Subject: Motor-driven shut-off valves for plant pipework

Hello,

We make process valves, with our own casting and machining. Our customers run boiler houses and oil heating plants, and they want to shut lines from the control room. We need a wafer butterfly valve with its own electric actuator, 3,000 a year. We can sell it at about 900 euros, so parts and labour should stay under 450.

It goes between DN100 PN16 raised-face flanges to EN 1092-1 (face 158 mm, eight M16 studs on 180 mm), in a gap of 56 mm between the gaskets, on schedule 40 pipe with a bore of 102.3 mm. The line carries water, steam or light oil: 16 bar cold, 10 bar at 180 °C. Pressure always comes from the same side, and you may choose which way round the valve sits. We test the shell at 24 bar and the shut valve at 17.6 bar.

Pipes run close together. Keep the actuator within 220 mm each way seen from above, and the top within 380 mm of the pipe's axis. One fitter lifts it in, so 14 kg at most.

The supply is 230 V, 50 Hz, with 80 W available per valve. A stroke should take 15 to 60 seconds, because faster closing hammers the pipes. If power fails, the valve must stay where it is, and one person must then be able to move it with no more than 200 N. The control room needs "open" and "shut" signals, and a passer-by should see the position.

The plant is hosed down and sometimes flooded (IP67) and stands at -20 to 50 °C, often damp. Fitters must be able to retighten the shaft's seal with the actuator in place, and to fit another make of actuator to ISO 5211.

Two limits in our shop: the gear hobber feeds only along a blank's axis, and we have a router but no knife table for soft sheet.

Regards

## Design

**What 16 bar does to a 98 mm disc**

The shut disc carries about 7,440 mm² × 1.6 MPa = 12 kN. That load sizes the stem and its bushes, and much of the torque. The 180 °C duty decides the seal. A rubber liner gives up well below that. A PTFE seat would stand it, but rubs over the last degrees and softens as it warms. I choose a metal seat and a laminated seal on one tilted cone: a triple-offset valve.

The stem lies 18 mm behind the middle of the seal and 3 mm to one side of the bore. The cone has an included angle of 30 degrees and leans by 15, so one flank runs parallel to the bore. The seal then lifts off all round as soon as the disc turns. The cone opens towards the stem's side, so pressure must come from there and press the disc home.

The open disc reaches into the pipe. The seal's outer corner swings at 56.6 mm from the stem. Where it crosses the back face, 20 mm from the stem, it is 50 mm from the pipe's axis, against a pipe radius of 51.15. A much larger seal would touch.

**A seal that flexes, on a stem that doesn't**

The seal is three 1 mm rings of 316 with two 0.5 mm graphite foils between them. Thin rings follow the seat, and grow with the 316 body when hot. A graphite gasket behind the pack is squeezed from 0.5 to 0.3 mm and blocks the way round it.

The stem is 18 mm, in 17-4PH. Each bush takes 6 kN, 17.5 mm from the hub's end, which gives 105 N m and 185 MPa of bending. Annealed 316 would be close to yield. Three 6 mm cross pins carry the torque to the disc.

Four graphite rings seal the stem. A circlip under the yoke's upper flange stops the stem from blowing out.

**Torque: 102 N m to open**

At mid-thickness the pressure acts 3.6 mm from the stem: 12 kN × 3.6 mm = 43 N m. The bushes add 12 kN × 0.1 × 9 mm = 11. I estimate 36 for the seat and 12 for the packing, both still to be measured. With a margin of 1.3 the actuator must start 133 N m; I aim for 140.

At 40 seconds a stroke that is only 140 × 1.57 / 40 = 5.5 W at the stem. A 20 W motor of 0.15 N m therefore does, if the reduction is large, and it suits the 80 W supply.

**Holding without power**

A spring would move the valve when power fails, which the brief forbids. Efficient gears with a brake would hold, but the brake costs money and must be released for hand use. A single-start worm does both jobs. With module 2 on 24 mm its lead angle is 4.8 degrees, and it locks if friction stays above about 0.08.

The worm gives 28:1, and three spur stages (12:58, 12:58, 12:64) bring the total to 3,490:1. At 1,300 rpm a quarter turn takes 40 s. With 29% assumed efficiency at the start, 0.15 × 3,490 × 0.29 gives about 150 N m. But 0.15 N m is the torque at 1,300 rpm. The motor's starting torque isn't shown: its maker must confirm as much from rest, or I need a stronger motor.

A hexagon socket in the worm's nose takes a 6 mm key, clipped to the back of the housing. Seven turns make the stroke.

**Fitting the drive into 220 mm**

The worm shaft is 158.5 mm long. A 90 mm motor in line with it would need 248 mm. I fold the motor back beside the output shaft and join it to the worm with the spur gears, so that the actuator measures 192 × 192 mm, cap and cable glands included.

The worm's two angular contact bearings take 140 N m / 28 mm = 5 kN of thrust. They sit in one straight 32 mm bore, which keeps them in line.

**An open yoke between hot and electric**

An actuator bolted straight to the valve would be lower, but would bury the gland and sit on the hot flange. A 57 mm yoke with two posts leaves windows for a spanner and lets air through. Both ends are ISO 5211 F07. The next size, F10, is 125 mm across instead of 90, and heavier.

**Knowing when it is shut**

Four cams on the output shaft work four microswitches: two cut the motor, two report. The shut switch trips 1.8 degrees past first contact. The drive winds up in that angle and wedges the seal with an estimated 75 N m. A torque switch would be surer, but adds parts and setting time, so cost decides against it. Two stop screws back up the switches.

A dial under a domed window shows the position. A 4 W heater keeps the inside dry.

**How the pieces are made**

- Body, disc, yoke and gland are investment cast in stainless steel, then machined. The body's seat is hardfaced. Seat and seal rim are both ground on a fixture that holds the 15-degree tilt.
- Housing and covers are die-cast aluminium. At 3,000 a year the dies cost less than milling from solid, and aluminium keeps the mass down. This asks for draft, and for rooms that each open one way.
- The seal's steel rings are laser cut. Its graphite foils are routed, as there is no knife table.
- The cluster gears are sintered; their pinions and the drive gear are hobbed and hardened.
- The worm wheel has throated teeth, for line contact. The hobber can't feed radially, so they are milled on five axes. Aluminium bronze is chosen because at a stall, estimated at 235 N m, the tooth roots see about 120 MPa of shear against a shear yield near 145.
- Motor, bearings, bushes, switches, packing, terminals and fasteners are bought.

**Order of assembly**

Bushes go into the body, then the disc with its seal held loosely, the thrust washers, the stem and the pins. The seal is centred in the seat and its screws are tightened. Packing and gland follow, then circlip, yoke and coupling.

In the actuator, the output shaft enters from below, so that its O-ring never passes the bush. Wheel, worm, motor, gears, switch deck and wiring follow. The two halves are joined shut, and stops and cams are set with the top cover off.

**Check against the brief**

- Flanges and gap: met. 158 mm faces, 56 mm long, four 18 mm holes on 180 mm.
- Pipe bore: met only if the valve is centred. The seal then has about 1.2 mm clear, but M16 studs in 18 mm holes let the valve shift by up to 2 mm, so the fitter must centre it and swing the disc before tightening. The pipe's wall tolerance and weld bead also eat into the gap: the buyer has yet to tell us the least bore, and a tighter one needs a smaller seal.
- Shell at 24 bar: to be tested. The ring's wall sees about 2.4 × 110 / (2 × 13) = 10 MPa.
- Tightness at 17.6 bar, and 10 bar at 180 °C: to be tested. The valve is meant for 200 °C at most.
- Size: met, 192 × 192 mm, and 338 mm above the pipe's axis.
- Mass: met, 11.9 kg.
- Stroke: met by calculation, 40 s.
- Power: about 65 W, to be tested.
- Staying put: to be tested under vibration, as the worm relies on friction.
- Hand force: to be tested. With 35% efficiency the worm needs 102 / (28 × 0.35) = 10.4 N m, or 130 N at 80 mm, plus the drag of gears and motor.
- Signals and dial: met for the dial and "open". "Shut" stays open, as it reports the seal's first contact, 1.8 degrees before the motor stops. A drive that halts in between reads shut but may leak, so that cam must be set to trip later.
- IP67 and -20 to 50 °C: to be tested, also above a hot line.
- Retightening in place: met, through the yoke's windows.
- Other actuators: met for F07 with a 17 mm square socket at least 16 mm deep.
- Cost: not costed; parts and labour must be priced against the 450 euros before the dies are ordered. Die-casting, the small motor, and doing without brake and torque switch serve it; the five-axis teeth work against it.

Weak spots still to be mended: with no torque switch, a jam stalls the motor until its thermal cut-out opens. The wheel's keyway flank then sees 21.3 kN / 89 mm² = 240 MPa, about the bronze's yield. The 36 mm key must grow within the 44.5 mm hub, or the drive must get a torque switch after all; either way it needs a stall test.

design.py (build123d, millimetres) builds the pieces and their assembly, and ends with product, the parts list, where each made piece names the folder of its shop programs. Its other words: bodies: what moves as one, the first standing still; joins: how the copies of a body hold; joints: a tree, each at 0 in the pose drawn; stops: copies that meet at the end of a range; couples: gears, screws, belts and cables; followers: pushed along until they touch; order: each copy with the way it comes from, and how far; show: about six seconds of the product at work; stands: false if it is held, hung or bolted down; mounted: what a wall, door or bench holds; part_of: the larger machine; yearly: how many are made in a year; spec: the ratings, loads, sizes and flows of such a product; harnesses: wires and cables with their ends, holds and runs, cut to length. Part 1 of 3:

FILE: design.py
"""Triple-offset wafer butterfly valve, DN100 PN16, with a 140 N m quarter-turn electric actuator."""
from math import acos, asin, atan, cos, degrees, hypot, pi, radians, sin, sqrt, tan

from build123d import *


CUT = Mode.SUBTRACT
PITCH = {2: 0.4, 2.5: 0.45, 3: 0.5, 4: 0.7, 5: 0.8, 6: 1, 8: 1.25, 16: 1.5}
CLEAR = {2: 2.4, 3: 3.4, 4: 4.5, 5: 5.5, 6: 6.6, 8: 9}
THREAD = {"stud": 10, "disc": 7.5, "cover": 10.5, "plate": 10.5, "deck": 12.5, "pad": 14, "earth": 9, "tab": 5, "bezel": 6, "dial": 8.5, "clip": 8}  # depths
EASY, TIGHT = 0.03, 0.02  # reamed over and under size, for bought pins and ground journals
SPRING_WASHER = {4: (4.1, 7.6, 0.9), 6: (6.1, 9.9, 1.6), 8: (8.1, 14.8, 2)}  # bore, outside, thickness pressed flat
BREAK, CAST_BREAK = 0.3, 0.5  # chamfers on cut edges that a hand meets, in bar and in castings
CENTRE = [(0, 0)]


def polar(r, angle, x=0):
    return (x + r * cos(radians(angle)), r * sin(radians(angle)))


def bolt_circle(d, count, start=0, x=0):
    return [polar(d / 2, start + 360 * k / count, x) for k in range(count)]


def corners(w, h, x=0, y=0):
    return [(x + i * w / 2, y + j * h / 2) for i, j in ((-1, -1), (1, -1), (1, 1), (-1, 1))]


# Valve: x and z from the pipe's axis, y from the stem
FACE_D, FACE_TO_FACE, FRONT = 158, 56, -36  # EN 1092-1 DN100 PN16 raised face, the same at the back
BACK = FRONT + FACE_TO_FACE
RIM_FRONT, RIM_BACK, WAIST_D = 7, 12, 136
GROOVES, GROOVE_DEEP = (128, 137, 146), 0.4
MOUTH_D, THROAT_D, MOUTH_DEEP = 118, 107, 6
BORE_D, FLAT_W, FLAT_R = 110, 37, 5  # behind the seat, with a flat for each bush
EAR_W, EAR_TOP, EAR_R, EAR_Y, EAR_T = 103, 101, 19, -8, 7
EAR_HOLE, EAR_HOLES = 18, [polar(180 / 2, a) for a in (67.5, 112.5, 247.5, 292.5)]  # four of the flange's eight M16
NECK_D, BOSS_END, BOX_D, BOX_Z = 29, -111, 41, 111
TAG_W, TAG_H, TAG_Z, TAG_Y = 21, 15, 94, -17
LOW_TAG_W, LOW_TAG_H, LOW_TAG_Z, LOW_TAG_Y = 14, 13, 82.5, -15.5
FLANGE_D, FLANGE_Z, FLANGE_T, FLANGE_R, F07_CIRCLE = 90, 142.5, 10, 1.5, 70  # ISO 5211 F07
F07 = bolt_circle(F07_CIRCLE, 4, 45)
SPIGOT_D, SPIGOT_H, REGISTER_DEEP = 55, 5, 5.3
PILOT_H, RECESS_DEEP = 2.5, 3  # the actuator centres in the yoke's ISO 5211 F07 recess
BODY_TOP = FLANGE_Z + SPIGOT_H
STEM_X, SEAL_Y, CONE_TILT = -3, -20, 15  # the three offsets
SEAL_W, SEAT_FRONT, SEAT_BACK = 98, -21, -14
PLIES = (1, 0.5, 1, 0.5, 1)  # the seal: stainless rings and graphite foils in turn, bonded and ground as one pack
SEAL_T, PLY_Y = sum(PLIES), [SEAL_Y + sum(PLIES[:k]) for k in range(len(PLIES) + 1)]
APEX = (-SEAL_W / 2, SEAL_Y - SEAL_W / tan(radians(2 * CONE_TILT)), 0)
CONE_ENDS = (160, 200)  # from the apex
SHEET_BORE, SHEET_D, SHEET_T, SHEET_GAP = 81, 87, 0.5, 0.3  # gasket behind the seal, as cut, and the depth of the groove that it is squeezed into
SHEET_GROOVE = (SHEET_BORE - 0.6, SHEET_D + 0.6)
DISC_Y = SEAL_Y + SEAL_T
DISC_D, DISC_RIM, DISC_BACK, DISC_BACK_D = 90, 6, -3.5, 83
INDEX_PIN, INDEX_D, INDEX_HOLE, INDEX_DEEP = [polar(34, 80)], 4, 4.6, 6.5  # off every line of symmetry: the seal goes on one way only
NOSE_D, NOSE_Y = 55, -27.5
HUB_D, HUB_L, PIN_D, PIN_L, PINS = 28, 91, 6, 28, (-18, 0, 18)
RETAINER_Y, RETAINER_FACE_D = -30, 84
RETAINER_D, RETAINER_BORE, RETAINER_LAND = 89, 56, 1
RETAINER_SCREWS, SINK_D, SINK_DEEP = bolt_circle(70, 6), 11, 7.6
STEM_D, STEM_PLAY, STEM_END, STEM_SQUARE = 18, 0.05, -74, 14
BUSH_D, BUSH_L, BUSH_FLANGE_D, BUSH_WALL, BUSH_Z, STEM_FLOOR = 20, 17, 26, 1, 55.5, -76
THRUST_BORE, THRUST_D, DISC_FLOAT = 18.25, 24.5, 0.2  # two washers leave the disc this end play between the bushes' flanges; the seat centres it
THRUST_T = BUSH_Z - BUSH_WALL - (HUB_L + DISC_FLOAT) / 2
PACK_D, PACK_Z, PACK_T, PACK_RINGS, PACK_SEAT_T = 28, 120, 4, 4, 3  # rings of 5: the gland enters 4.5, then squeezes each to 4
GLAND_Z = PACK_Z + PACK_SEAT_T + PACK_RINGS * PACK_T
GLAND_D, GLAND_NOSE, GLAND_T, GLAND_R, GLAND_END_R, GLAND_BORE = PACK_D - 0.2, 19, 8.5, 18, 8.5, 18.5
STUD_Y, STUD_IN = 21, 8
STUDS = [(0, -STUD_Y), (0, STUD_Y)]
YOKE_H, YOKE_T, YOKE_BORE, POST_X, POST_W, POST_L = 57, 8, 19, 28, 13, 20
STEM_GROOVE, STEM_CLIP_Z = (17, 1.3), FLANGE_Z + YOKE_H - YOKE_T - 2  # DIN 471 for 18: under the yoke's flange it stops a blow-out
SQUARE, SQUARE_DEEP, COUPLING_D, COUPLING_L, SLIP = 17, 16, 22, 15.5, 0.06  # square 17, as deep as the coupling needs
SQUARE_Z, SQUARE_PILOT = FLANGE_Z + YOKE_H + 0.5, (SQUARE + 0.5, SQUARE_DEEP + 2)

# Actuator: x and y from the output axis, z from the worm's axis
WALL, COVER_WALL, DRAFT, LONG_DRAFT, LUG_R = 4, 3.5, 2.5, 1.2, 6
GASKET_T, GASKET_GAP, GASKET_W, GASKET_HOLE = 1.5, 1.2, 4, 5.3
PAD_Z, PAD_W, PAD_BACK, FLOOR_Z, REAR_Y = -50, 84, 58, -30, 61
GEAR_Y, BULKHEAD_Y, SHELF_Y = -68, -52, -38
# Inside the housing: middle, then width, length and corner radius
BULKHEAD, PIER, SUMP = ((28, -47), (85, 20, 4)), ((4, 53), (36, 20, 5)), ((53, 6), (7.5, 85, 3))
BULKHEAD_POCKETS, LEDGE = [((23, -2.5), (68, 52, 4)), ((54, -27), (8, 18, 3))], ((10, 22), (50, 18, 3))
# Pockets in the back that core out heavy places: x, y, z, width, height, depth
BACK_POCKETS = ((0, REAR_Y, -21, 22, 20, 12), (4, REAR_Y, -1, 27, 26, 13), (4, REAR_Y, 16, 24, 18, 7.5), (55.5, REAR_Y, -28, 6.5, 22, 4),
                (67, 70, -36, 8, 9, 4), (67, 70, 36, 8, 9, 4))
BARREL_X, BARREL_R, WAIST_Z, FLARE_X, END_X, END_Z = -39, 45, 34, 42, 77.5, 43
GEAR_SCREWS = [(x, s * z) for x, z in ((-76, 24), (-16, 35), (END_X - LUG_R, END_Z - LUG_R)) for s in (-1, 1)]
GEAR_FLANGE, CROWN_H, CROWN_R, CROWN_X = 6, 14, 31, -29
RIBS = ((-66, 33, 15.5), (-73, 20, 17))  # left end, width, height
RING_D, RING_H, NOZZLE_D, NOZZLE_H = 54, 18.5, 30, 7
CAP_D, CAP_H, CAP_RIM, CAP_WALL, TAB_X, TAB_R, TAB_T = 40, 10.5, 4, 3, 23.5, 5.5, 2
TOP_X, TOP_Y, TOP_Z, TOP_W, TOP_L, TOP_H, TOP_FLANGE, TOP_DRAFT = 11.5, 3, 49.5, 107, 116, 29.5, 5.5, 7
TOP_SCREWS = corners(TOP_W - 2 * LUG_R, TOP_L - 2 * LUG_R)
TERM_X, TERM_Y, TERM_W, TERM_L, TERM_ARCH, TERM_H, TERM_FLANGE, TERM_DRAFT = 90, 3, 132, 84, 4, 17, 6.5, 4
TERM_SCREWS = corners(TERM_W - 2 * LUG_R, TERM_L - 2 * LUG_R)
PARTITION_X, WIRE_HOLE, WIRE_HOLE_D = 63, (30, 30), 14
ENTRIES, ENTRY_Y, ENTRY_SPOT = [(77, -16), (77, 16)], 68.8, 23  # M16 x 1.5 cable entries
BEZEL_D, BEZEL_T, SIGHT_D, WINDOW_T, DOME_H = 66, 2, 46, 2, 5.5
BEZEL_SCREWS = bolt_circle(56, 4, 45)
DIAL_D, DIAL_T, DIAL_Z, TICK_W, TICK_DEEP = 42, 1, 78, 0.15, 0.3
DIAL_TICKS = [(-90 - 15 * k, 6 if k % 6 == 0 else 15, 20) for k in range(7)]  # angle, from and to radius
INDEX_TICK = [(-90, 24.5, 31)]
WRENCH_X, WRENCH_Z, WRENCH_LONG, WRENCH_SHORT, WRENCH_BEND = -73, 16, 96, 38, 9  # the override's key, clipped to the back
P_CLIP_D, P_CLIP_W, P_CLIP_T, P_CLIP_REACH, P_CLIP_X, P_CLIP_Y = 6.5, 10, 1.2, 11.5, -42, 69
P_CLIP_Z, P_CLIP_LEGS = WRENCH_Z - P_CLIP_REACH, 2 * P_CLIP_T + 0.2

# Drive: 4.83 x 4.83 x 5.33 x 28 = 3490 to 1, 40 s a stroke at 1300 rpm; 150 N m from rest, 185 running; greased for life
# The valve takes 102 N m to unseat at 16 bar: offset 43, seat 36, packing 12, bushes 11
# A jam stalls the motor at 235 N m until its cut-out opens: 120 MPa of shear at the wheel's roots, 410 in the stem's square
MODULE, PINION, WHEEL, DRIVE_GEAR, SHIFT, BACKLASH = 0.8, 12, 58, 64, 0.4, 0.06
WHEEL_T, PINION_T, DRIVE_T, DRIVE_HUB_D, DRIVE_HUB_L, CROSS_PIN_D = 4, 11, 10, 18, 7, 3
PINION_SEAT_D, PINION_PRESS = 8, 0.04
WORM_MODULE, WORM_TEETH, WORM_D, WORM_L, WORM_BACKLASH = 2, 28, 24, 30, 0.2
LEAD = pi * WORM_MODULE
WORM_TIP, WORM_ROOT = WORM_D + 2 * WORM_MODULE, WORM_D - 2.5 * WORM_MODULE
WORM_X = (WORM_D + WORM_MODULE * WORM_TEETH) / 2
SECOND_X = WORM_X - MODULE * (PINION + DRIVE_GEAR) / 2
FIRST_X = SECOND_X - MODULE * (PINION + WHEEL) / 2
MOTOR_X = FIRST_X - MODULE * (PINION + WHEEL) / 2
AXLE_D, AXLES = 4, [(FIRST_X, 0), (SECOND_X, 0)]
PINION_BORE = AXLE_D + 0.04  # honed; it closes a little under the pressed gear
FIRST_Y, GEAR_STEP, END_PLAY = -57.9, 5.2, 0.6
SECOND_Y, DRIVE_Y = FIRST_Y - GEAR_STEP, FIRST_Y - 2 * GEAR_STEP
CROSS_PIN_Y = DRIVE_Y - DRIVE_T - DRIVE_HUB_L / 2
COVER_Y = GEAR_Y - GASKET_GAP
AXLE_BOSSES, AXLE_DEEP = [COVER_Y - y + WHEEL_T + PINION_T + END_PLAY for y in (FIRST_Y, SECOND_Y)], 4
JOURNAL_D, BEARING_D, BEARING_T, BEARING_Y, SHANK_D = 12, 32, 10, 54, 16  # two 7201 bearings, face to face, for 5 kN of thrust
SHIM_BORE, SHIM_T = 22, 0.5  # picked on the bench to leave the worm 0.1 of end play
COLLAR = -BULKHEAD_Y - SHIM_T - BEARING_T
RELIEF_D, PLUG_Y, PLUG_T, LIP_SEAL_D, LIP_STOP_D = 28, 71, 6, 22, 20
WORM_END, KEY_AF, KEY_DEEP = -94.5, 6, 7  # socket for an ISO 2936 key: seven turns clockwise close the valve
KEY_PILOT, JOURNAL_K6 = (KEY_AF + 0.1, KEY_DEEP + 1.5), JOURNAL_D + 0.01
TRACK_D, TRACK_FROM = JOURNAL_D - EASY, COLLAR + BEARING_T + 1  # the front bearing slips over the lip seal's track
MOTOR_D, MOTOR_L, MOTOR_SPIGOT, PLATE_T, PLATE_W, PLATE_END = 60, 90, 20, 5, 56, 58
MOTOR_SCREWS, PLATE_SCREWS, PLATE_DOWEL = bolt_circle(48, 4, 45), corners(38, 44, 23), [(23, -21)]
SECTOR_PAST, SECTOR_T, SECTOR_HUB_D, SECTOR_LOW, SECTOR_HIGH = 11, 20, 31, -28.5, 16
SECTOR_R, SECTOR_TIP = WORM_MODULE * WORM_TEETH / 2, WORM_MODULE * (WORM_TEETH + 3.5)
THROAT_R, HOB_R = WORM_D / 2 - WORM_MODULE, WORM_D / 2 + 1.25 * WORM_MODULE  # the wheel's tips and roots, from the worm's axis
DOG_R, DOG_T, STOP_X, STOP_L = 23, 8, 20.5, 80  # the stop screws pass clear of the wheel's cast hub
STOP_GAPS = (1.2, 0)  # the shut stop lies 3 degrees past the seat, so that the stem can wind up and wedge the seal
STOP_RING, STOP_LIP = (11, 16, 1.6), (7.4, 11, 2)  # bore, outside, thickness; the lip presses into the thread
STOPS, STOP_BOSS_Y = [(x, SECTOR_LOW + DOG_T / 2) for x in (-STOP_X, STOP_X)], 45
FOOT_D, SEAT_D, SPINDLE_D, RUN = 35, 20, 12, 0.04
FOOT_BORE, FOOT_BUSH_D, FOOT_BUSH_L, ORING_Z, ORING_GROOVE = 35.2, 39, 12, -46, (32, 2.65)
LEAD_IN_L, LEAD_IN_ANGLE, LEAD_IN_R = 2.5, 18, 2  # ISO 3601-2 lead-in for the O-ring, rounded into the bore
LEAD_IN_Z, LEAD_IN_D = PAD_Z - PILOT_H, FOOT_BORE + 2 * LEAD_IN_L * tan(radians(LEAD_IN_ANGLE))
KEY_W, KEY_L, KEY_Z, KEY_SHAFT, KEY_HUB = 6, 36, -4, 3.5, 2.8  # DIN 6885
SEAT_GROOVE, UPPER_GROOVE = (19, 1.3), (11.5, 1.1)  # DIN 471 for 20 and 12

# Switch deck and electrics
DECK_Z, DECK_T, DECK_X, DECK_W, DECK_L = 28, 5, 12, 70, 101
DECK_SCREWS, DECK_DOWELS, DOWEL_D, DOWEL_DEEP = corners(24, 92, 4, TOP_Y), [(28, -43), (3, 48)], 4, 7.5
DOWEL_SLOT, DOWEL_LINE = 1, (Vector(DECK_DOWELS[1]) - Vector(DECK_DOWELS[0])).normalized()  # the second dowel's slot points at the first
DECK_TOP = DECK_Z + DECK_T
UPPER_BUSH_D, UPPER_BUSH_L, UPPER_FLANGE_D = 14, 7, 20
DECK_WASHER, CLIP_WASHER = (14.2, 26, 1.5), (SPINDLE_D, 18, 1)  # bore, outside, thickness: they lead the wheel's downward thrust into the deck
SHAFT_END, SHOULDER_Z, CLIP_Z = PAD_Z + 0.5, DECK_Z - BUSH_WALL - 0.1, DECK_TOP + DECK_WASHER[2] + CLIP_WASHER[2] - 0.1
INSULATOR_T, INSULATOR_SLOTS, SLOT_PLAY, BARRIER_T = 5, [(-16.5, -2), (16.5, -2)], 2, 0.5
INSULATOR_W, INSULATOR_L, INSULATOR_R = 41, 18, 2
SWITCH_T, SWITCH_HOLES, SWITCH_TAGS = 6.4, [(-4.75, 0), (4.75, 0)], {"COM": -8, "NO": 0.8, "NC": 8}
HINGE, LEVER_L, LEVER_LIFT, ROLLER_D, ROLLER_RISE, PRESSED = (-8.6, 7.6), 16, 12.5, 4.8, 3.4, 9
CAM_R, LOBE_R, LOBE_ARC, RAMP_ARC, CAM_T = 11, 14, 25, 35, 6
# The motor runs 1.8 degrees past the seal's first touch: 0.5 takes up the squares' play, the rest winds up stem and seal to about 75 N m
TRIPS = (-1.8, 89, 0, 87)  # angles of the output shaft: shut limit, open limit, shut signal, open signal
TRIP_ON_CAM = (-4.5, LOBE_ARC + 5.5)  # a switch trips on the ramp, short of either end of the lobe
CAM_SET = [-trip - TRIP_ON_CAM[k % 2] for k, trip in enumerate(TRIPS)]
LEVERS_SHUT = (6.1, 0, 7.55, 0)  # a lever switches at 7.5 degrees and may go to 10.5
ROLLER = Vector(HINGE) + Vector(LEVER_L, ROLLER_RISE).rotate(Axis.Z, LEVER_LIFT - PRESSED)
SWITCH_X, SWITCH_Y = LOBE_R + ROLLER_D / 2 + ROLLER.Y, -ROLLER.X
SWITCH_SCREWS, INSULATOR_SCREWS = ([(SWITCH_X - y, SWITCH_Y + x) for x, y in places] for places in (SWITCH_HOLES, INSULATOR_SLOTS))
CAPACITOR, CAPACITOR_EAR, HEATER, HEATER_HOLES = (-2, 27), 24.5, (-1, -29), [(-17, 0), (17, 0)]
CAPACITOR_SCREW, HEATER_SCREWS = [(CAPACITOR[0] + CAPACITOR_EAR, CAPACITOR[1])], [(HEATER[0] + x, HEATER[1]) for x, _ in HEATER_HOLES]
TIE_HOLES, TIE_HOLE = [(39.5, 17), (30, 46)], 5  # each leaves a bar at the edge for a cable tie
POLES, POLE_PITCH, STRIP_Y, STRIP_Z, STRIP_W, TUBE_H = 8, 8, 8, -8, 16.5, 3.4  # 24 is left under the strip for the field wires
STRIP_SCREWS, EARTH = [(STRIP_Y + s * 3 * POLE_PITCH, STRIP_Z) for s in (-1, 1)], (-43, 23)
EARTH_SPOT, EARTH_X, LUG_T = 10, PARTITION_X - 0.3, 0.8


def level(z, x=0, y=0):
    return Plane((x, y, z), (1, 0, 0), (0, 0, 1))


def under(z, x=0, y=0):
    return Plane((x, y, z), (1, 0, 0), (0, 0, -1))


def front(y, x=0, z=0):
    return Plane((x, y, z), (1, 0, 0), (0, -1, 0))


def rear(y, x=0, z=0):
    return Plane((x, y, z), (1, 0, 0), (0, 1, 0))


def right(x, y=0, z=0):
    return Plane((x, y, z), (0, 1, 0), (1, 0, 0))


def left(x, y=0, z=0):
    return Plane((x, y, z), (0, 1, 0), (-1, 0, 0))


def turned(points, axis=Axis.Z, at=(0, 0, 0), mode=Mode.ADD):
    """Revolves (radius, place) points about Z or Y."""
    with BuildSketch(Plane.XZ if axis == Axis.Z else Plane.XY) as section:
        Polygon(*points, align=None)
    add(Pos(at) * revolve(section.sketch, axis, mode=Mode.PRIVATE), mode=mode)


def rounds(plane, places, d, length, mode=Mode.ADD):
    with BuildSketch(plane) as circles:
        with Locations(*places):
            Circle(d / 2)
    extrude(circles.sketch, length, mode=mode)


def holes(plane, places, d, depth):
    rounds(plane, places, d, -depth, CUT)


def tapped(plane, places, m, depth):
    """Blind threads, drilled two pitches deeper."""
    holes(plane, places, m, depth)
    holes(plane, places, m - PITCH[m], depth + 2 * PITCH[m])


def drafted(plane, sketch, length, angle=DRAFT, edge=0, mode=Mode.ADD):
    """An extrusion that narrows away from its plane, with its far edge rounded."""
    with BuildPart() as lump:
        extrude(sketch, length, taper=angle)
        if edge:
            fillet(lump.faces().sort_by(Axis.Z)[-1].edges(), edge)
    add(plane * lump.part, mode=mode)


def oblong(w, h, r, arch=0):
    """A rectangle with round corners; arch bows its two long sides."""
    with BuildSketch() as outline:
        if arch:
            with BuildLine():
                for s in (-1, 1):
                    ThreePointArc((s * w / 2, s * h / 2), (0, s * (h / 2 + arch)), (-s * w / 2, s * h / 2))
                    Line((-s * w / 2, s * h / 2), (-s * w / 2, -s * h / 2))
            make_face()
            fillet(outline.vertices(), r)
        else:
            RectangleRounded(w, h, r)
    return outline.sketch


def disc(d):
    with BuildSketch() as outline:
        Circle(d / 2)
    return outline.sketch


def sector(r, start, end):
    with BuildSketch() as outline:
        with BuildLine():
            CenterArc((0, 0), r, start, end - start)
            Polyline(polar(r, end), (0, 0), polar(r, start))
        make_face()
    return outline.sketch


def gear_outline(module, teeth, shift=0, backlash=BACKLASH, phase=0):
    """Involute teeth of 20 degrees; a tooth stands on +x, or a gap at phase 0.5."""
    pitch, angle, step = module * teeth / 2, radians(20), 360 / teeth
    base, tip, root = pitch * cos(angle), pitch + module * (1 + shift), pitch - module * (1.25 - shift)
    thick = module * (pi / 2 + 2 * shift * tan(angle)) - backlash
    low = max(base, root)
    flank = [(r, degrees(thick / 2 / pitch + tan(angle) - angle - tan(acos(base / r)) + acos(base / r))) for r in (low, (low + tip) / 2, tip)]
    foot, land = flank[0][1], flank[2][1]
    with BuildSketch() as outline:
        with BuildLine():
            for k in range(teeth):
                at = (k + phase) * step
                for s in (-1, 1):
                    ThreePointArc(*[polar(r, at + s * half) for r, half in flank])
                    if root < base:
                        Line(polar(root, at + s * foot), polar(base, at + s * foot))
                Line(polar(tip, at - land), polar(tip, at + land))
                Line(polar(root, at + foot), polar(root, at + step - foot))
        make_face()
    return outline.sketch


def groove(z, size, d):
    """The four corners of a groove (diameter, width) that starts at z on a shaft of d."""
    return [(d / 2, z), (size[0] / 2, z), (size[0] / 2, z + size[1]), (d / 2, z + size[1])]


def make_ring(bore, d, length):
    with BuildPart() as ring:
        rounds(Plane.XY, CENTRE, d, length)
        holes(level(length), CENTRE, bore, length)
    return ring.part


def make_flanged_bush(d, length, flange):
    with BuildPart() as bush:
        rounds(Plane.XY, CENTRE, d + 0.03, BUSH_WALL - length)
        chamfer(bush.edges().sort_by(Axis.Z)[0], 0.4)
        rounds(Plane.XY, CENTRE, flange, BUSH_WALL)
        holes(level(BUSH_WALL), CENTRE, d - 2 * BUSH_WALL, length)
    return bush.part


# ---- Valve

def seat_cone(stock=0):
    """The hardfaced seat and the seal share this cone. Its -x flank is parallel to the bore."""
    with BuildPart() as cone:
        (near, far), slope = CONE_ENDS, tan(radians(CONE_TILT))
        turned([(0, near), (near * slope - stock, near), (far * slope - stock, far), (0, far)], Axis.Y)
    return Pos(APEX) * Rot(0, 0, -CONE_TILT) * cone.part


def body_casting(stock=0):
    rim, waist, low = FACE_D / 2, WAIST_D / 2, FLANGE_Z - FLANGE_T
    with BuildPart() as body:
        turned([(0, FRONT - stock), (rim, FRONT - stock), (rim, FRONT + RIM_FRONT), (waist, FRONT + RIM_FRONT + 1),
                (waist, BACK - RIM_BACK - 1), (rim, BACK - RIM_BACK), (rim, BACK + stock), (0, BACK + stock)], Axis.Y)
        fillet(body.edges().filter_by(GeomType.CIRCLE).filter_by(lambda e: abs(e.radius - waist) < 0.01), 3)
        ears = extrude(front(EAR_Y) * oblong(EAR_W, 2 * EAR_TOP, EAR_R), -EAR_T, mode=Mode.PRIVATE)
        add(ears.fillet(1.5, ears.edges() - ears.edges().filter_by(Axis.Y)))
        fillet(body.edges(Select.NEW), 1.2)
        with BuildSketch(Plane.XZ) as neck:
            Polygon((0, BOSS_END), (NECK_D / 2, BOSS_END), (NECK_D / 2, BOX_Z - 4), (BOX_D / 2, BOX_Z), (BOX_D / 2, low), (FLANGE_D / 2, low),
                    (FLANGE_D / 2, FLANGE_Z + stock), (SPIGOT_D / 2 - SLIP / 2 + stock, FLANGE_Z + stock),
                    (SPIGOT_D / 2 - SLIP / 2 + stock, BODY_TOP + stock), (0, BODY_TOP + stock), align=None)
            fillet(neck.vertices().filter_by_position(Axis.X, 1, BOX_D / 2), 2)
            fillet(neck.vertices().group_by(Axis.X)[-1].sort_by(Axis.Y)[0], FLANGE_R)
        add(Pos(STEM_X, 0) * revolve(axis=Axis.Z, mode=Mode.PRIVATE))
        drafted(front(0, STEM_X, TAG_Z), oblong(TAG_W, TAG_H, 2), -TAG_Y, 0, 1)  # pad for the size mark
        drafted(front(0, STEM_X, LOW_TAG_Z), oblong(LOW_TAG_W, LOW_TAG_H, 1.5), -LOW_TAG_Y, 0, 0.8)  # pad for the heat number
    return body.part


def make_body():
    with BuildPart() as body:
        add(body_casting())
        turned([(0, FRONT), (MOUTH_D / 2, FRONT), (THROAT_D / 2, FRONT + MOUTH_DEEP), (THROAT_D / 2, SEAT_FRONT), (0, SEAT_FRONT)], Axis.Y, mode=CUT)
        holes(rear(BACK), CENTRE, BORE_D, BACK - SEAT_BACK)
        extrude(front(BACK, STEM_X) * oblong(FLAT_W, 2 * BUSH_Z, FLAT_R), BACK - SEAT_BACK, mode=CUT)
        add(seat_cone(), mode=CUT)
        front_face, *_, back_face = body.faces().filter_by(Plane.XZ).sort_by(Axis.Y)
        *_, flange, spigot = body.faces().filter_by(Plane.XY).sort_by(Axis.Z)
        chamfer(back_face.edges() + [edge for face in (front_face, flange, spigot) for edge in face.outer_wire().edges()], CAST_BREAK)
        for d in GROOVES:
            for y, deep in ((FRONT, GROOVE_DEEP), (BACK, -GROOVE_DEEP)):
                turned([(d / 2 - GROOVE_DEEP, y), (d / 2, y + deep), (d / 2 + GROOVE_DEEP, y)], Axis.Y, mode=CUT)
        with Locations(front(EAR_Y), rear(EAR_Y + EAR_T)), Locations(*EAR_HOLES):
            CounterSinkHole(EAR_HOLE / 2, EAR_HOLE / 2 + CAST_BREAK, EAR_T, 90)
        top = level(BODY_TOP, STEM_X)
        for d, z in ((PACK_D, PACK_Z), (BUSH_D, STEM_FLOOR)):
            holes(top, CENTRE, d, BODY_TOP - z)
        tapped(top, STUDS, 8, THREAD["stud"])
        holes(level(FLANGE_Z, STEM_X), F07, CLEAR[8], FLANGE_T)
    return body.part


def disc_casting(stock=0):
    with BuildPart() as plate:
        turned([(0, NOSE_Y - stock), (NOSE_D / 2 + stock, NOSE_Y - stock), (NOSE_D / 2 + stock, DISC_Y - stock), (DISC_D / 2, DISC_Y - stock),
                (DISC_D / 2, DISC_Y + DISC_RIM), (DISC_BACK_D / 2, DISC_BACK), (0, DISC_BACK)], Axis.Y)
        with BuildSketch(level(0, STEM_X)):
            Circle(HUB_D / 2)
            Rectangle(HUB_D, HUB_D, align=(Align.CENTER, Align.MAX), mode=CUT)
            Rectangle(HUB_D, -DISC_Y - DISC_RIM, align=(Align.CENTER, Align.MAX))
        extrude(amount=HUB_L / 2 + stock, both=True)
        fillet(plate.edges().filter_by(Axis.Z).filter_by_position(Axis.Y, DISC_BACK - 0.1, DISC_BACK + 0.1), 1.5)
    return plate.part


def make_disc():
    with BuildPart() as plate:
        add(disc_casting())
        holes(level(HUB_L, STEM_X), CENTRE, STEM_D, 2 * HUB_L)
        holes(right(STEM_X + HUB_D), [(0, z) for z in PINS], PIN_D, 2 * HUB_D)  # right through: with the disc open, a punch drives the pins out
        tapped(front(DISC_Y), RETAINER_SCREWS, 6, THREAD["disc"])
        holes(front(DISC_Y), INDEX_PIN, INDEX_D - TIGHT, INDEX_DEEP)
        holes(front(DISC_Y), INDEX_PIN, INDEX_D - 0.2, INDEX_DEEP + 1)
        add(rear(DISC_Y) * make_ring(*SHEET_GROOVE, SHEET_GAP), mode=CUT)  # the seal bears on the metal at both sides of the gasket
    return plate.part


def seal_blank(thick):
    """Its holes let the seal float, and centre itself in the seat before it is clamped."""
    with BuildPart() as blank:
        add(make_ring(RETAINER_BORE, SEAL_W + 6, thick))
        holes(level(thick), RETAINER_SCREWS, CLEAR[6], thick)
        holes(level(thick), INDEX_PIN, INDEX_HOLE, thick)
    return blank.part


def make_seal_ply(k):
    """The thin rings flex into the seat, and grow with the body when hot; the foils between them make it tight."""
    with BuildPart() as ply:
        add(front(PLY_Y[k + 1]) * seal_blank(PLIES[k]))
        add(seat_cone(), mode=Mode.INTERSECT)
    return ply.part


def make_seal_gasket():
    return make_ring(SHEET_BORE, SHEET_D, SHEET_T)


def make_retainer():
    high = SEAL_Y - RETAINER_Y
    with BuildPart() as retainer:
        turned([(RETAINER_BORE / 2, 0), (RETAINER_D / 2, 0), (RETAINER_D / 2, RETAINER_LAND), (RETAINER_FACE_D / 2, high), (RETAINER_BORE / 2, high)])
        holes(level(high), RETAINER_SCREWS, CLEAR[6], high)
        holes(level(high), RETAINER_SCREWS, SINK_D, SINK_DEEP)
        chamfer(retainer.faces().sort_by(Axis.Z)[-1].edges(), BREAK)
    return retainer.part


def make_stem():
    d, top = STEM_D - STEM_PLAY, SQUARE_Z + COUPLING_L
    with BuildPart() as stem:
        turned([(0, STEM_END), (d / 2 - 1, STEM_END), (d / 2, STEM_END + 1), *groove(STEM_CLIP_Z, STEM_GROOVE, d),
                (d / 2, top - 1), (d / 2 - 1, top), (0, top)])
        with BuildSketch(level(SQUARE_Z)):
            Circle(STEM_D)
            Rectangle(STEM_SQUARE - SLIP, STEM_SQUARE - SLIP, mode=CUT)
        extrude(amount=COUPLING_L, mode=CUT)
        holes(right(STEM_D / 2), [(0, z) for z in PINS], PIN_D, STEM_D)
    return stem.part


def make_thrust_washer():
    return make_ring(THRUST_BORE, THRUST_D, THRUST_T)


def make_packing_seat():
    return make_ring(GLAND_BORE, GLAND_D, PACK_SEAT_T)


def gland_outline(grow=0):
    lean = degrees(acos((GLAND_R - GLAND_END_R) / STUD_Y))
    (x0, y0), (x1, y1) = polar(GLAND_R + grow, 90 - lean), polar(GLAND_END_R + grow, 90 - lean)
    with BuildSketch() as outline:
        with BuildLine():
            for s in (-1, 1):
                CenterArc((0, 0), GLAND_R + grow, s * 90 + lean, 180 - 2 * lean)
                CenterArc((0, s * STUD_Y), GLAND_END_R + grow, s * 90 - lean, 2 * lean)
                for t in (-1, 1):
                    Line((t * x0, s * y0), (t * x1, s * (STUD_Y + y1)))
        make_face()
    return outline.sketch


def gland_casting(stock=0):
    with BuildPart() as gland:
        rounds(level(-stock), CENTRE, GLAND_D + 2 * stock, GLAND_NOSE + stock)
        extrude(level(GLAND_NOSE) * gland_outline(), GLAND_T, dir=(0, 0, 1))
        holes(level(GLAND_NOSE + GLAND_T), STUDS, CLEAR[8], GLAND_T)
        holes(level(GLAND_NOSE + GLAND_T), CENTRE, GLAND_BORE - 2 * stock, GLAND_NOSE + GLAND_T + stock)
    return gland.part


def make_gland():
    with BuildPart() as gland:
        add(gland_casting())
        chamfer(gland.faces().sort_by(Axis.Z)[0].outer_wire().edges(), 0.5)
    return gland.part


def yoke_casting(stock=0):
    with BuildPart() as yoke:
        rounds(level(-stock), CENTRE, FLANGE_D, YOKE_T + stock)
        rounds(level(YOKE_H - YOKE_T), CENTRE, FLANGE_D, YOKE_T + stock)
        fillet(yoke.edges().filter_by(GeomType.CIRCLE).filter_by_position(Axis.Z, 1, YOKE_H - 1), FLANGE_R)
        with BuildSketch(level(YOKE_T)):
            with Locations((-POST_X, 0), (POST_X, 0)):
                RectangleRounded(POST_W, POST_L, 3)
        extrude(amount=YOKE_H - 2 * YOKE_T)
        fillet([edge for face in yoke.faces().filter_by(Plane.XY) for wire in face.inner_wires() for edge in wire.edges()], 1.5)
        extrude(gland_outline(1), YOKE_T, both=True, mode=CUT)  # it passes over the gland
        holes(level(YOKE_H + stock), CENTRE, YOKE_BORE - 2 * stock, YOKE_T + stock)
        holes(under(-stock), CENTRE, SPIGOT_D - 2 * stock, REGISTER_DEEP)
    return yoke.part


def make_yoke():
    with BuildPart() as yoke:
        add(yoke_casting())
        holes(level(YOKE_H), CENTRE, SPIGOT_D, RECESS_DEEP)
        holes(level(YOKE_H), F07, CLEAR[8], YOKE_H)
    return yoke.part


def make_coupling():
    with BuildPart() as sleeve:
        with BuildSketch():
            Circle(COUPLING_D / 2)
            Rectangle(SQUARE - SLIP, SQUARE - SLIP, mode=Mode.INTERSECT)
            Circle(STEM_SQUARE / 2 + 0.25, mode=CUT)
            Rectangle(STEM_SQUARE, STEM_SQUARE, mode=CUT)
        extrude(amount=COUPLING_L)
    return sleeve.part


# ---- Actuator castings

def waist_outline(inset=0):
    """The gear case to the right of the motor barrel."""
    low, high, flare = WAIST_Z - inset, END_Z - inset, FLARE_X + inset * tan(radians(22.5))
    half = [(BARREL_X, low), (flare, low), (flare + high - low, high), (END_X - inset, high)]
    with BuildSketch() as outline:
        Polygon(*[(x, -z) for x, z in half], *half[::-1], align=None)
        fillet(outline.vertices().group_by(Axis.X)[-1], LUG_R - inset)
    return outline.sketch


def gear_case_outline(inset=0):
    with BuildSketch() as outline:
        add(waist_outline(inset))
        with Locations((BARREL_X, 0)):
            Circle(BARREL_R - inset)
        with Locations(*(GEAR_SCREWS if inset else GEAR_SCREWS[:4])):
            Circle(LUG_R, mode=CUT if inset else Mode.ADD)
    return outline.sketch


def gear_room():
    """Gear chamber and motor barrel, open to the front."""
    deep, long = BULKHEAD_Y - GEAR_Y, REAR_Y - WALL - GEAR_Y
    with BuildPart() as room:
        drafted(rear(GEAR_Y, BARREL_X), disc(2 * (BARREL_R - WALL)), long, LONG_DRAFT, 3)
        drafted(front(REAR_Y, 15), oblong(100, 100, 5), REAR_Y + PAD_W / 2 + 0.5, LONG_DRAFT, mode=CUT)  # leaves the floor over the pad
        drafted(rear(GEAR_Y), waist_outline(WALL), deep)
        drafted(front(BULKHEAD_Y, PLATE_END + 11.5), oblong(20, 2 * END_Z, 1), deep - 7.5, edge=1.5, mode=CUT)  # wall of the terminal box
        drafted(rear(BULKHEAD_Y, MOTOR_X), disc(MOTOR_D + 3), 14)
        for (at, size), depth in zip(BULKHEAD_POCKETS, (10, 9.5)):
            drafted(rear(BULKHEAD_Y, *at), oblong(*size), depth, edge=1.5)
        drafted(front(SHELF_Y, *LEDGE[0]), oblong(*LEDGE[1]), 9.5, mode=CUT)  # takes the deck's screws
        drafted(front(SHELF_Y, PLATE_END), oblong(16, 28, 3), SHELF_Y - BULKHEAD_Y, mode=CUT)  # ties the bearing's boss to the wall
        for (x, z), d in (((SECOND_X, 0), 12), ((WORM_X, 0), BEARING_D + 8), *((at, 11) for at in PLATE_SCREWS), (*PLATE_DOWEL, 10)):
            drafted(front(SHELF_Y, x, z), disc(d), SHELF_Y - BULKHEAD_Y, mode=CUT)
        for x, z in GEAR_SCREWS[:2]:
            drafted(front(REAR_Y, x, z), disc(14.5), REAR_Y - GEAR_Y, LONG_DRAFT, mode=CUT)
        drafted(front(REAR_Y, BARREL_X, BARREL_R - WALL), disc(19), TOP_L, LONG_DRAFT, mode=CUT)  # rib under the top cover's screws
        for x, z in GEAR_SCREWS[2:]:
            drafted(front(SHELF_Y, x, z), disc(2 * LUG_R - 0.5), SHELF_Y - GEAR_Y, LONG_DRAFT, mode=CUT)
    return room.part


def wheel_room():
    """Room for worm, wheel and switches, open to the top."""
    deep, shelf = TOP_Z - FLOOR_Z, DECK_Z - FLOOR_Z
    with BuildPart() as room:
        drafted(under(TOP_Z, TOP_X, TOP_Y + 1), oblong(TOP_W - 10, TOP_L - 10, 4), deep, LONG_DRAFT, 1.5)
        drafted(under(FLOOR_Z, *SUMP[0]), oblong(*SUMP[1]), 8, edge=1.5)
        for x, y in TOP_SCREWS:
            drafted(level(FLOOR_Z, TOP_X + x, TOP_Y + y), disc(2 * LUG_R), deep, 0.8, mode=CUT)
        for at, size in (BULKHEAD, PIER):  # they carry the deck
            drafted(level(FLOOR_Z, *at), oblong(*size), shelf, LONG_DRAFT, mode=CUT)
        for x, z in STOPS:
            drafted(level(FLOOR_Z, x, STOP_BOSS_Y + 10), oblong(16, 20, 2), z + 8 - FLOOR_Z, mode=CUT)
    return room.part


def terminal_room():
    deep = TERM_X - PARTITION_X
    with BuildPart() as room:
        drafted(left(TERM_X, TERM_Y), oblong(TERM_W - 10, TERM_L - 2 * WALL, 4, TERM_ARCH), deep, edge=1.5)
        for y, z in TERM_SCREWS:
            drafted(right(PARTITION_X, TERM_Y + y, z), disc(2 * LUG_R - 1.5), deep, LONG_DRAFT, mode=CUT)
        drafted(left(PARTITION_X + 2, REAR_Y - 5), oblong(5, 32, 2), 5, edge=1)  # cores out the wall beside the rear bearing
        drafted(left(PARTITION_X, *WIRE_HOLE), disc(WIRE_HOLE_D), 5, 5)
    return room.part


def housing_outside(stock=0):
    long, case = REAR_Y - GEAR_Y, BULKHEAD_Y - GEAR_Y
    pad_l, pad_y, pad_h = PAD_BACK + PAD_W / 2, (PAD_BACK - PAD_W / 2) / 2, stock - WAIST_Z - PAD_Z
    pilot_h, box = PILOT_H - WAIST_Z - PAD_Z, oblong(TERM_W + 1, TERM_L + 1, LUG_R + 0.5, TERM_ARCH)
    with BuildPart() as box_floor:
        drafted(left(PARTITION_X, TERM_Y), box, WALL, 30)
        split(bisect_by=right(PARTITION_X - WALL, REAR_Y).rotated((0, 0, -DRAFT)))  # draft where it stands out behind the gear case
    with BuildPart() as housing:
        extrude(rear(GEAR_Y) * waist_outline(), long)
        drafted(rear(GEAR_Y, BARREL_X), disc(2 * BARREL_R), long, LONG_DRAFT, 5)
        for x, z in GEAR_SCREWS[:4]:
            drafted(rear(GEAR_Y, x, z), disc(2 * LUG_R), case, edge=2)
        drafted(level(WAIST_Z, TOP_X, TOP_Y), oblong(TOP_W + 0.6, TOP_L + 0.6, LUG_R), TOP_Z - WAIST_Z, LONG_DRAFT)
        drafted(right(PARTITION_X, TERM_Y), box, TERM_X - PARTITION_X, LONG_DRAFT)
        add(box_floor.part)
        drafted(under(-WAIST_Z, 0, pad_y), oblong(PAD_W + 1.5, pad_l + 1.5, 8), pad_h)  # ISO 5211 F07 pad
        drafted(level(PAD_Z - stock, 4.5, pad_y), oblong(PAD_W - 17, pad_l - 2 * WALL, 4), pad_h, edge=1.5, mode=CUT)
        drafted(level(PAD_Z - stock, 0, pad_y), oblong(PAD_W - 9, pad_l - 2 * WALL - 1, 4), 5.5 + stock, edge=1.5, mode=CUT)
        drafted(under(-WAIST_Z), disc(FOOT_BUSH_D + 9), pilot_h)
        for x, y in F07:
            drafted(under(-WAIST_Z, x, y), disc(17), pad_h)
        for angle in (45, 135):
            drafted(under(-WAIST_Z), Rot(0, 0, angle) * oblong(F07_CIRCLE, 6, 1), pad_h)
            drafted(under(-WAIST_Z), Rot(0, 0, angle) * oblong(SPIGOT_D + 3, 8, 1), pilot_h)  # the spigot's four lands
        drafted(rear(REAR_Y, P_CLIP_X, P_CLIP_Z), disc(P_CLIP_W + 1), P_CLIP_Y - REAR_Y)
        drafted(rear(REAR_Y, WORM_X), disc(BEARING_D + 10), PLUG_Y - REAR_Y, edge=1)
        for x, y, z, w, h, depth in BACK_POCKETS:
            drafted(front(y, x, z), oblong(w, h, 3), depth, edge=1.5, mode=CUT)
    return housing.part


def make_housing():
    with BuildPart() as housing:
        add(housing_outside())
        for room in (gear_room(), wheel_room(), terminal_room()):
            add(room, mode=CUT)
        tapped(front(GEAR_Y), GEAR_SCREWS, 5, THREAD["cover"])
        tapped(front(BULKHEAD_Y), PLATE_SCREWS, 5, THREAD["plate"])
        holes(front(BULKHEAD_Y, SECOND_X), CENTRE, AXLE_D - TIGHT, 20)
        holes(front(BULKHEAD_Y, WORM_X), CENTRE, BEARING_D, BEARING_Y + BEARING_T - BULKHEAD_Y + 0.1)
        holes(rear(PLUG_Y, WORM_X), CENTRE, RELIEF_D, BEARING_T)
        tapped(level(TOP_Z, TOP_X, TOP_Y), TOP_SCREWS, 5, THREAD["cover"])
        tapped(level(DECK_Z), DECK_SCREWS, 5, THREAD["deck"])
        for plane, places in ((level(DECK_Z), DECK_DOWELS), (front(BULKHEAD_Y), PLATE_DOWEL)):
            holes(plane, places, DOWEL_D - TIGHT, DOWEL_DEEP)
            holes(plane, places, DOWEL_D - 0.2, DOWEL_DEEP + 1)
        holes(level(FLOOR_Z), CENTRE, FOOT_BUSH_D, FOOT_BUSH_L)
        with BuildSketch(Plane.XZ) as bore:
            Polygon((0, LEAD_IN_Z), (LEAD_IN_D / 2, LEAD_IN_Z), (FOOT_BORE / 2, LEAD_IN_Z + LEAD_IN_L), (FOOT_BORE / 2, FLOOR_Z), (0, FLOOR_Z), align=None)
            fillet(bore.vertices().group_by(Axis.Y)[1], LEAD_IN_R)
        revolve(bore.sketch, Axis.Z, mode=CUT)
        add(under(PAD_Z) * make_ring(SPIGOT_D - SLIP, F07_CIRCLE, PILOT_H), mode=CUT)
        tapped(under(PAD_Z), F07, 8, THREAD["pad"])
        tapped(right(TERM_X, TERM_Y), TERM_SCREWS, 5, THREAD["cover"])
        holes(right(PARTITION_X), STRIP_SCREWS, 2.5, 8)
        tapped(right(PARTITION_X), [EARTH], 4, THREAD["earth"])
        holes(right(PARTITION_X), [EARTH], EARTH_SPOT, PARTITION_X - EARTH_X)
        tapped(rear(P_CLIP_Y, P_CLIP_X, P_CLIP_Z), CENTRE, 4, THREAD["clip"])
        for x, z in STOPS:
            holes(rear(REAR_Y, x, z), CENTRE, 8, REAR_Y - STOP_BOSS_Y + 4)
        for x, z in ENTRIES:
            holes(rear(ENTRY_Y, x, z), CENTRE, 16, 8)
            rounds(rear(ENTRY_Y, x, z), CENTRE, ENTRY_SPOT, 2, CUT)
    return housing.part


def gear_cover_casting():
    crown_l, crown_x = WORM_X - CROWN_X, (WORM_X + CROWN_X) / 2
    with BuildPart() as cover:
        drafted(Plane.XY, gear_case_outline(), GEAR_FLANGE)
        with BuildSketch(mode=Mode.PRIVATE) as crown:
            SlotCenterToCenter(crown_l, 2 * CROWN_R)
        drafted(level(GEAR_FLANGE, crown_x), crown.sketch, CROWN_H - GEAR_FLANGE, 6, 2)
        fillet(cover.faces().filter_by(Plane.XY).sort_by(Axis.Z)[1].inner_wires()[0].edges(), 1.5)
        for x, w, h in RIBS:
            drafted(level(GEAR_FLANGE, (x + WORM_X) / 2), oblong(WORM_X - x, w + 2, 7), h - GEAR_FLANGE, 8, 1.2)
        drafted(level(CROWN_H, WORM_X), disc(RING_D + 1), RING_H - CROWN_H, 6, 1)
        drafted(level(RING_H, WORM_X), disc(NOZZLE_D + 0.4), NOZZLE_H, 2, 0.8)
        for x, z in GEAR_SCREWS[2:4]:
            drafted(under(CROWN_H, x, z), disc(11), CROWN_H - GEAR_FLANGE, 4, mode=CUT)  # room for the screw's head
        with BuildSketch(mode=Mode.PRIVATE) as hollow:
            SlotCenterToCenter(crown_l, 2 * (CROWN_R - COVER_WALL))
        drafted(level(0, crown_x), hollow.sketch, CROWN_H - COVER_WALL, 3, 1, CUT)
        for x, w, h in RIBS:
            drafted(level(0, (x + WALL + WORM_X) / 2), oblong(WORM_X - x - WALL, w - 6, 4), h - COVER_WALL, 3, 1, CUT)
        for (x, _), z in zip(AXLES, AXLE_BOSSES):
            drafted(under(CROWN_H + 1, x), disc(9), CROWN_H + 1 - z)
    return cover.part


def make_gear_cover():
    top = RING_H + NOZZLE_H
    with BuildPart() as cover:
        add(gear_cover_casting())
        holes(level(GEAR_FLANGE), GEAR_SCREWS, CLEAR[5], GEAR_FLANGE)
        with Locations(level(top, WORM_X)):
            CounterSinkHole(LIP_SEAL_D / 2, LIP_SEAL_D / 2 + 0.5, NOZZLE_H, 90)
        drafted(under(RING_H, WORM_X), disc(LIP_STOP_D), RING_H - CROWN_H + COVER_WALL, 2, mode=CUT)
        for (x, _), z in zip(AXLES, AXLE_BOSSES):
            holes(under(z, x), CENTRE, AXLE_D + EASY, AXLE_DEEP)
            holes(under(z, x), CENTRE, AXLE_D - 0.2, AXLE_DEEP + 1)
        tapped(level(RING_H, WORM_X + TAB_X), CENTRE, 3, THREAD["tab"])
    return cover.part


def lid(w, h, arch, high, flange, angle, screws):
    """A drafted cover with a notch for the screw at each corner."""
    def notches(wall, floor, edge=0):
        reach = 5.5 + wall + (high - flange) * tan(radians(angle))
        for x, y in screws:
            at = under(high, x + 10 * x / abs(x), y + 10 * y / abs(y))
            drafted(at, oblong(20 + 2 * reach, 20 + 2 * reach, reach - 1), high - floor, angle, edge, CUT)

    with BuildPart() as room:
        drafted(Plane.XY, oblong(w - 2 * COVER_WALL, h - 2 * COVER_WALL, LUG_R, arch), high - COVER_WALL, angle, 1.5)
        notches(COVER_WALL, 0)
    with BuildPart() as cover:
        drafted(Plane.XY, oblong(w, h, LUG_R, arch), high, angle, 2)
        notches(0, flange, 0.8)
        add(room.part, mode=CUT)
    return cover.part


def top_cover_casting():
    with BuildPart() as cover:
        add(lid(TOP_W, TOP_L, 0, TOP_H, TOP_FLANGE, TOP_DRAFT, TOP_SCREWS))
        for x, y in BEZEL_SCREWS:
            drafted(under(TOP_H - COVER_WALL, x - TOP_X, y - TOP_Y), disc(8), 6, 3, 1)
        drafted(under(TOP_H, -TOP_X, -TOP_Y), disc(SIGHT_D), COVER_WALL, 5, mode=CUT)
    return cover.part


def make_top_cover():
    with BuildPart() as cover:
        add(top_cover_casting())
        holes(level(TOP_FLANGE), TOP_SCREWS, CLEAR[5], TOP_FLANGE)
        tapped(level(TOP_H, -TOP_X, -TOP_Y), BEZEL_SCREWS, 3, THREAD["bezel"])
    return cover.part


def terminal_cover_casting():
    return lid(TERM_W, TERM_L, TERM_ARCH, TERM_H, TERM_FLANGE, TERM_DRAFT, TERM_SCREWS)


def make_terminal_cover():
    with BuildPart() as cover:
        add(terminal_cover_casting())
        holes(level(TERM_FLANGE), TERM_SCREWS, CLEAR[5], TERM_FLANGE)
    return cover.part


def gasket(outside, inside, screws):
    with BuildSketch() as opening:
        add(inside)
        with Locations(*screws):
            Circle(LUG_R, mode=CUT)
    with BuildPart() as sheet:
        extrude(outside, GASKET_T)
        extrude(opening.sketch, GASKET_T, mode=CUT)
        holes(level(GASKET_T), screws, GASKET_HOLE, GASKET_T)
    return sheet.part


def make_gear_gasket():
    return gasket(gear_case_outline(), gear_case_outline(GASKET_W), GEAR_SCREWS)


def make_top_gasket():
    return gasket(oblong(TOP_W, TOP_L, LUG_R), oblong(TOP_W - 2 * GASKET_W, TOP_L - 2 * GASKET_W, 1), TOP_SCREWS)


def make_terminal_gasket():
    return gasket(oblong(TERM_W, TERM_L, LUG_R, TERM_ARCH), oblong(TERM_W - 2 * GASKET_W, TERM_L - 2 * GASKET_W, 1, TERM_ARCH), TERM_SCREWS)


def make_override_cap():
    r, bore = CAP_D / 2, NOZZLE_D / 2 - 0.2
    with BuildPart() as cap:
        turned([(bore, 0), (r, 0), (r, CAP_RIM), (r - 1, CAP_RIM), (r - 1.3, CAP_H), (0, CAP_H), (0, CAP_H - CAP_WALL), (bore, CAP_H - CAP_WALL)])
        fillet(cap.edges().filter_by(GeomType.CIRCLE).group_by(Axis.Z)[-1], 2.5)
        with BuildSketch():
            with Locations((TAB_X, 0)):
                Circle(TAB_R)
                Rectangle(TAB_R + 1, 2 * TAB_R, align=(Align.MAX, Align.CENTER))
                Circle(CLEAR[3] / 2, mode=CUT)
        extrude(amount=TAB_T)
    return cap.part


# ---- Position indicator

def engrave(z, ticks):
    with BuildSketch(level(z)) as lines:
        for angle, start, end in ticks:
            with PolarLocations((start + end) / 2, 1, angle):
                Rectangle(end - start, TICK_W)
    extrude(lines.sketch, -TICK_DEEP, mode=CUT)


def sight_ring(thick):
    with BuildPart() as ring:
        add(make_ring(SIGHT_D, BEZEL_D, thick))
        holes(level(thick), BEZEL_SCREWS, CLEAR[3], thick)
    return ring.part


def make_window_gasket():
    return sight_ring(GASKET_T)


def make_bezel():
    with BuildPart() as bezel:
        add(sight_ring(BEZEL_T))
        engrave(BEZEL_T, INDEX_TICK)
    return bezel.part


def make_window():
    r = SIGHT_D / 2 - 0.5
    ball = (r * r + DOME_H * DOME_H) / (2 * DOME_H)
    with BuildPart() as window:
        with BuildSketch(Plane.XZ):
            with BuildLine():
                Polyline((r, 0), (BEZEL_D / 2, 0), (BEZEL_D / 2, WINDOW_T), (r, WINDOW_T))
                RadiusArc((r, WINDOW_T), (0, WINDOW_T + DOME_H), -ball)
                Line((0, WINDOW_T + DOME_H), (0, DOME_H))
                RadiusArc((0, DOME_H), (r, 0), ball)
            make_face()
        revolve(axis=Axis.Z)
        holes(level(WINDOW_T), BEZEL_SCREWS, CLEAR[3], WINDOW_T)
    return window.part


def make_dial():
    with BuildPart() as dial:
        add(make_ring(CLEAR[4], DIAL_D, DIAL_T))
        engrave(DIAL_T, DIAL_TICKS)
    return dial.part

# ---- Drive

def make_output_shaft():
    foot, seat, spindle = FOOT_D - RUN, SEAT_D - RUN, SPINDLE_D - RUN
    end, shoulder = SHAFT_END, SHOULDER_Z
    with BuildPart() as shaft:
        turned([(0, end), (foot / 2 - 0.5, end), (foot / 2, end + 0.5), *groove(ORING_Z - ORING_GROOVE[1] / 2, ORING_GROOVE, foot),
                (foot / 2, SECTOR_LOW - 1), (foot / 2 - 0.5, SECTOR_LOW), (seat / 2, SECTOR_LOW), *groove(SECTOR_HIGH, SEAT_GROOVE, seat),
                (seat / 2, shoulder - 0.5), (seat / 2 - 0.5, shoulder), (spindle / 2, shoulder), *groove(CLIP_Z, UPPER_GROOVE, spindle),
                (spindle / 2, DIAL_Z - 0.5), (spindle / 2 - 0.5, DIAL_Z), (0, DIAL_Z)])
        holes(under(end), CENTRE, *SQUARE_PILOT)
        with BuildSketch(level(end)):
            Rectangle(SQUARE, SQUARE)
        extrude(amount=SQUARE_DEEP, mode=CUT)
        with BuildSketch(right(SEAT_D / 2, 0, KEY_Z)):
            SlotOverall(KEY_L, KEY_W, rotation=90)
        extrude(amount=-KEY_SHAFT, mode=CUT)
        tapped(level(DIAL_Z), CENTRE, 4, THREAD["dial"])
    return shaft.part


def quadrant(rim, stock=0):
    """A quarter of the rim and a little more, the hub, and the dog whose two flanks meet the stop screws."""
    with BuildPart() as hub:
        add(rim)
        with Locations((-SECTOR_PAST, SECTOR_PAST)):
            Box(SECTOR_TIP, SECTOR_TIP, 2 * SECTOR_T, align=(Align.MIN, Align.MAX, Align.CENTER), mode=Mode.INTERSECT)
        rounds(level(SECTOR_LOW - stock), CENTRE, SECTOR_HUB_D, SECTOR_HIGH - SECTOR_LOW + 2 * stock)
        extrude(level(SECTOR_LOW - stock) * sector(DOG_R, -180, -90), DOG_T + stock, dir=(0, 0, 1))
    return hub.part


def worm_gap(z):
    """The room that the worm's thread sweeps in the wheel at height z, as the two turn together."""
    def flank(radius, side):
        reach = []
        for angle in (k / 10 for k in range(-400, 401)):
            x, y = polar(radius, angle)
            r, middle = hypot(WORM_X - x, z), LEAD * atan(z / (WORM_X - x)) / (2 * pi)
            half = LEAD / 4 + WORM_BACKLASH / 2 - (r - WORM_D / 2) * tan(radians(20))
            if r < HOB_R + 0.001:
                reach.append(side * angle + degrees((half + side * (middle - y)) / SECTOR_R))
        return polar(radius, side * max(reach))

    root, rim = WORM_X - sqrt(HOB_R**2 - z**2), SECTOR_TIP / 2 + 0.2
    low, high = ([flank(root + share * (rim - root), side) for share in (0, 0.08, 0.25, 0.5, 0.75, 1)] for side in (-1, 1))
    with BuildSketch(level(z), mode=Mode.PRIVATE) as gap:
        with BuildLine():
            Spline(low)
            Spline(high)
            Line(low[0], high[0])
            Line(low[-1], high[-1])
        make_face()
    return gap.sketch


def make_worm_wheel():
    """Throated teeth, which wrap round the worm and bear along a line."""
    gap = loft([worm_gap(k * (SECTOR_T + 0.4) / 8) for k in range(-4, 5)])
    with BuildPart() as rim:
        Cylinder(SECTOR_TIP / 2, SECTOR_T, rotation=(0, 0, 135))
        Torus(WORM_X, THROAT_R, rotation=(0, 0, 135), mode=CUT)
    with BuildPart() as wheel:
        add(quadrant(rim.part))
        for k in range(-WORM_TEETH // 4 - 2, 2):
            add(Rot(0, 0, (k + 0.5) * 360 / WORM_TEETH) * gap, mode=CUT)
        with BuildSketch(level(SECTOR_HIGH)):
            Circle(SEAT_D / 2)
            Rectangle(SEAT_D / 2 + KEY_HUB, KEY_W, align=(Align.MIN, Align.CENTER))
        extrude(amount=SECTOR_LOW - SECTOR_HIGH, mode=CUT)
    return wheel.part
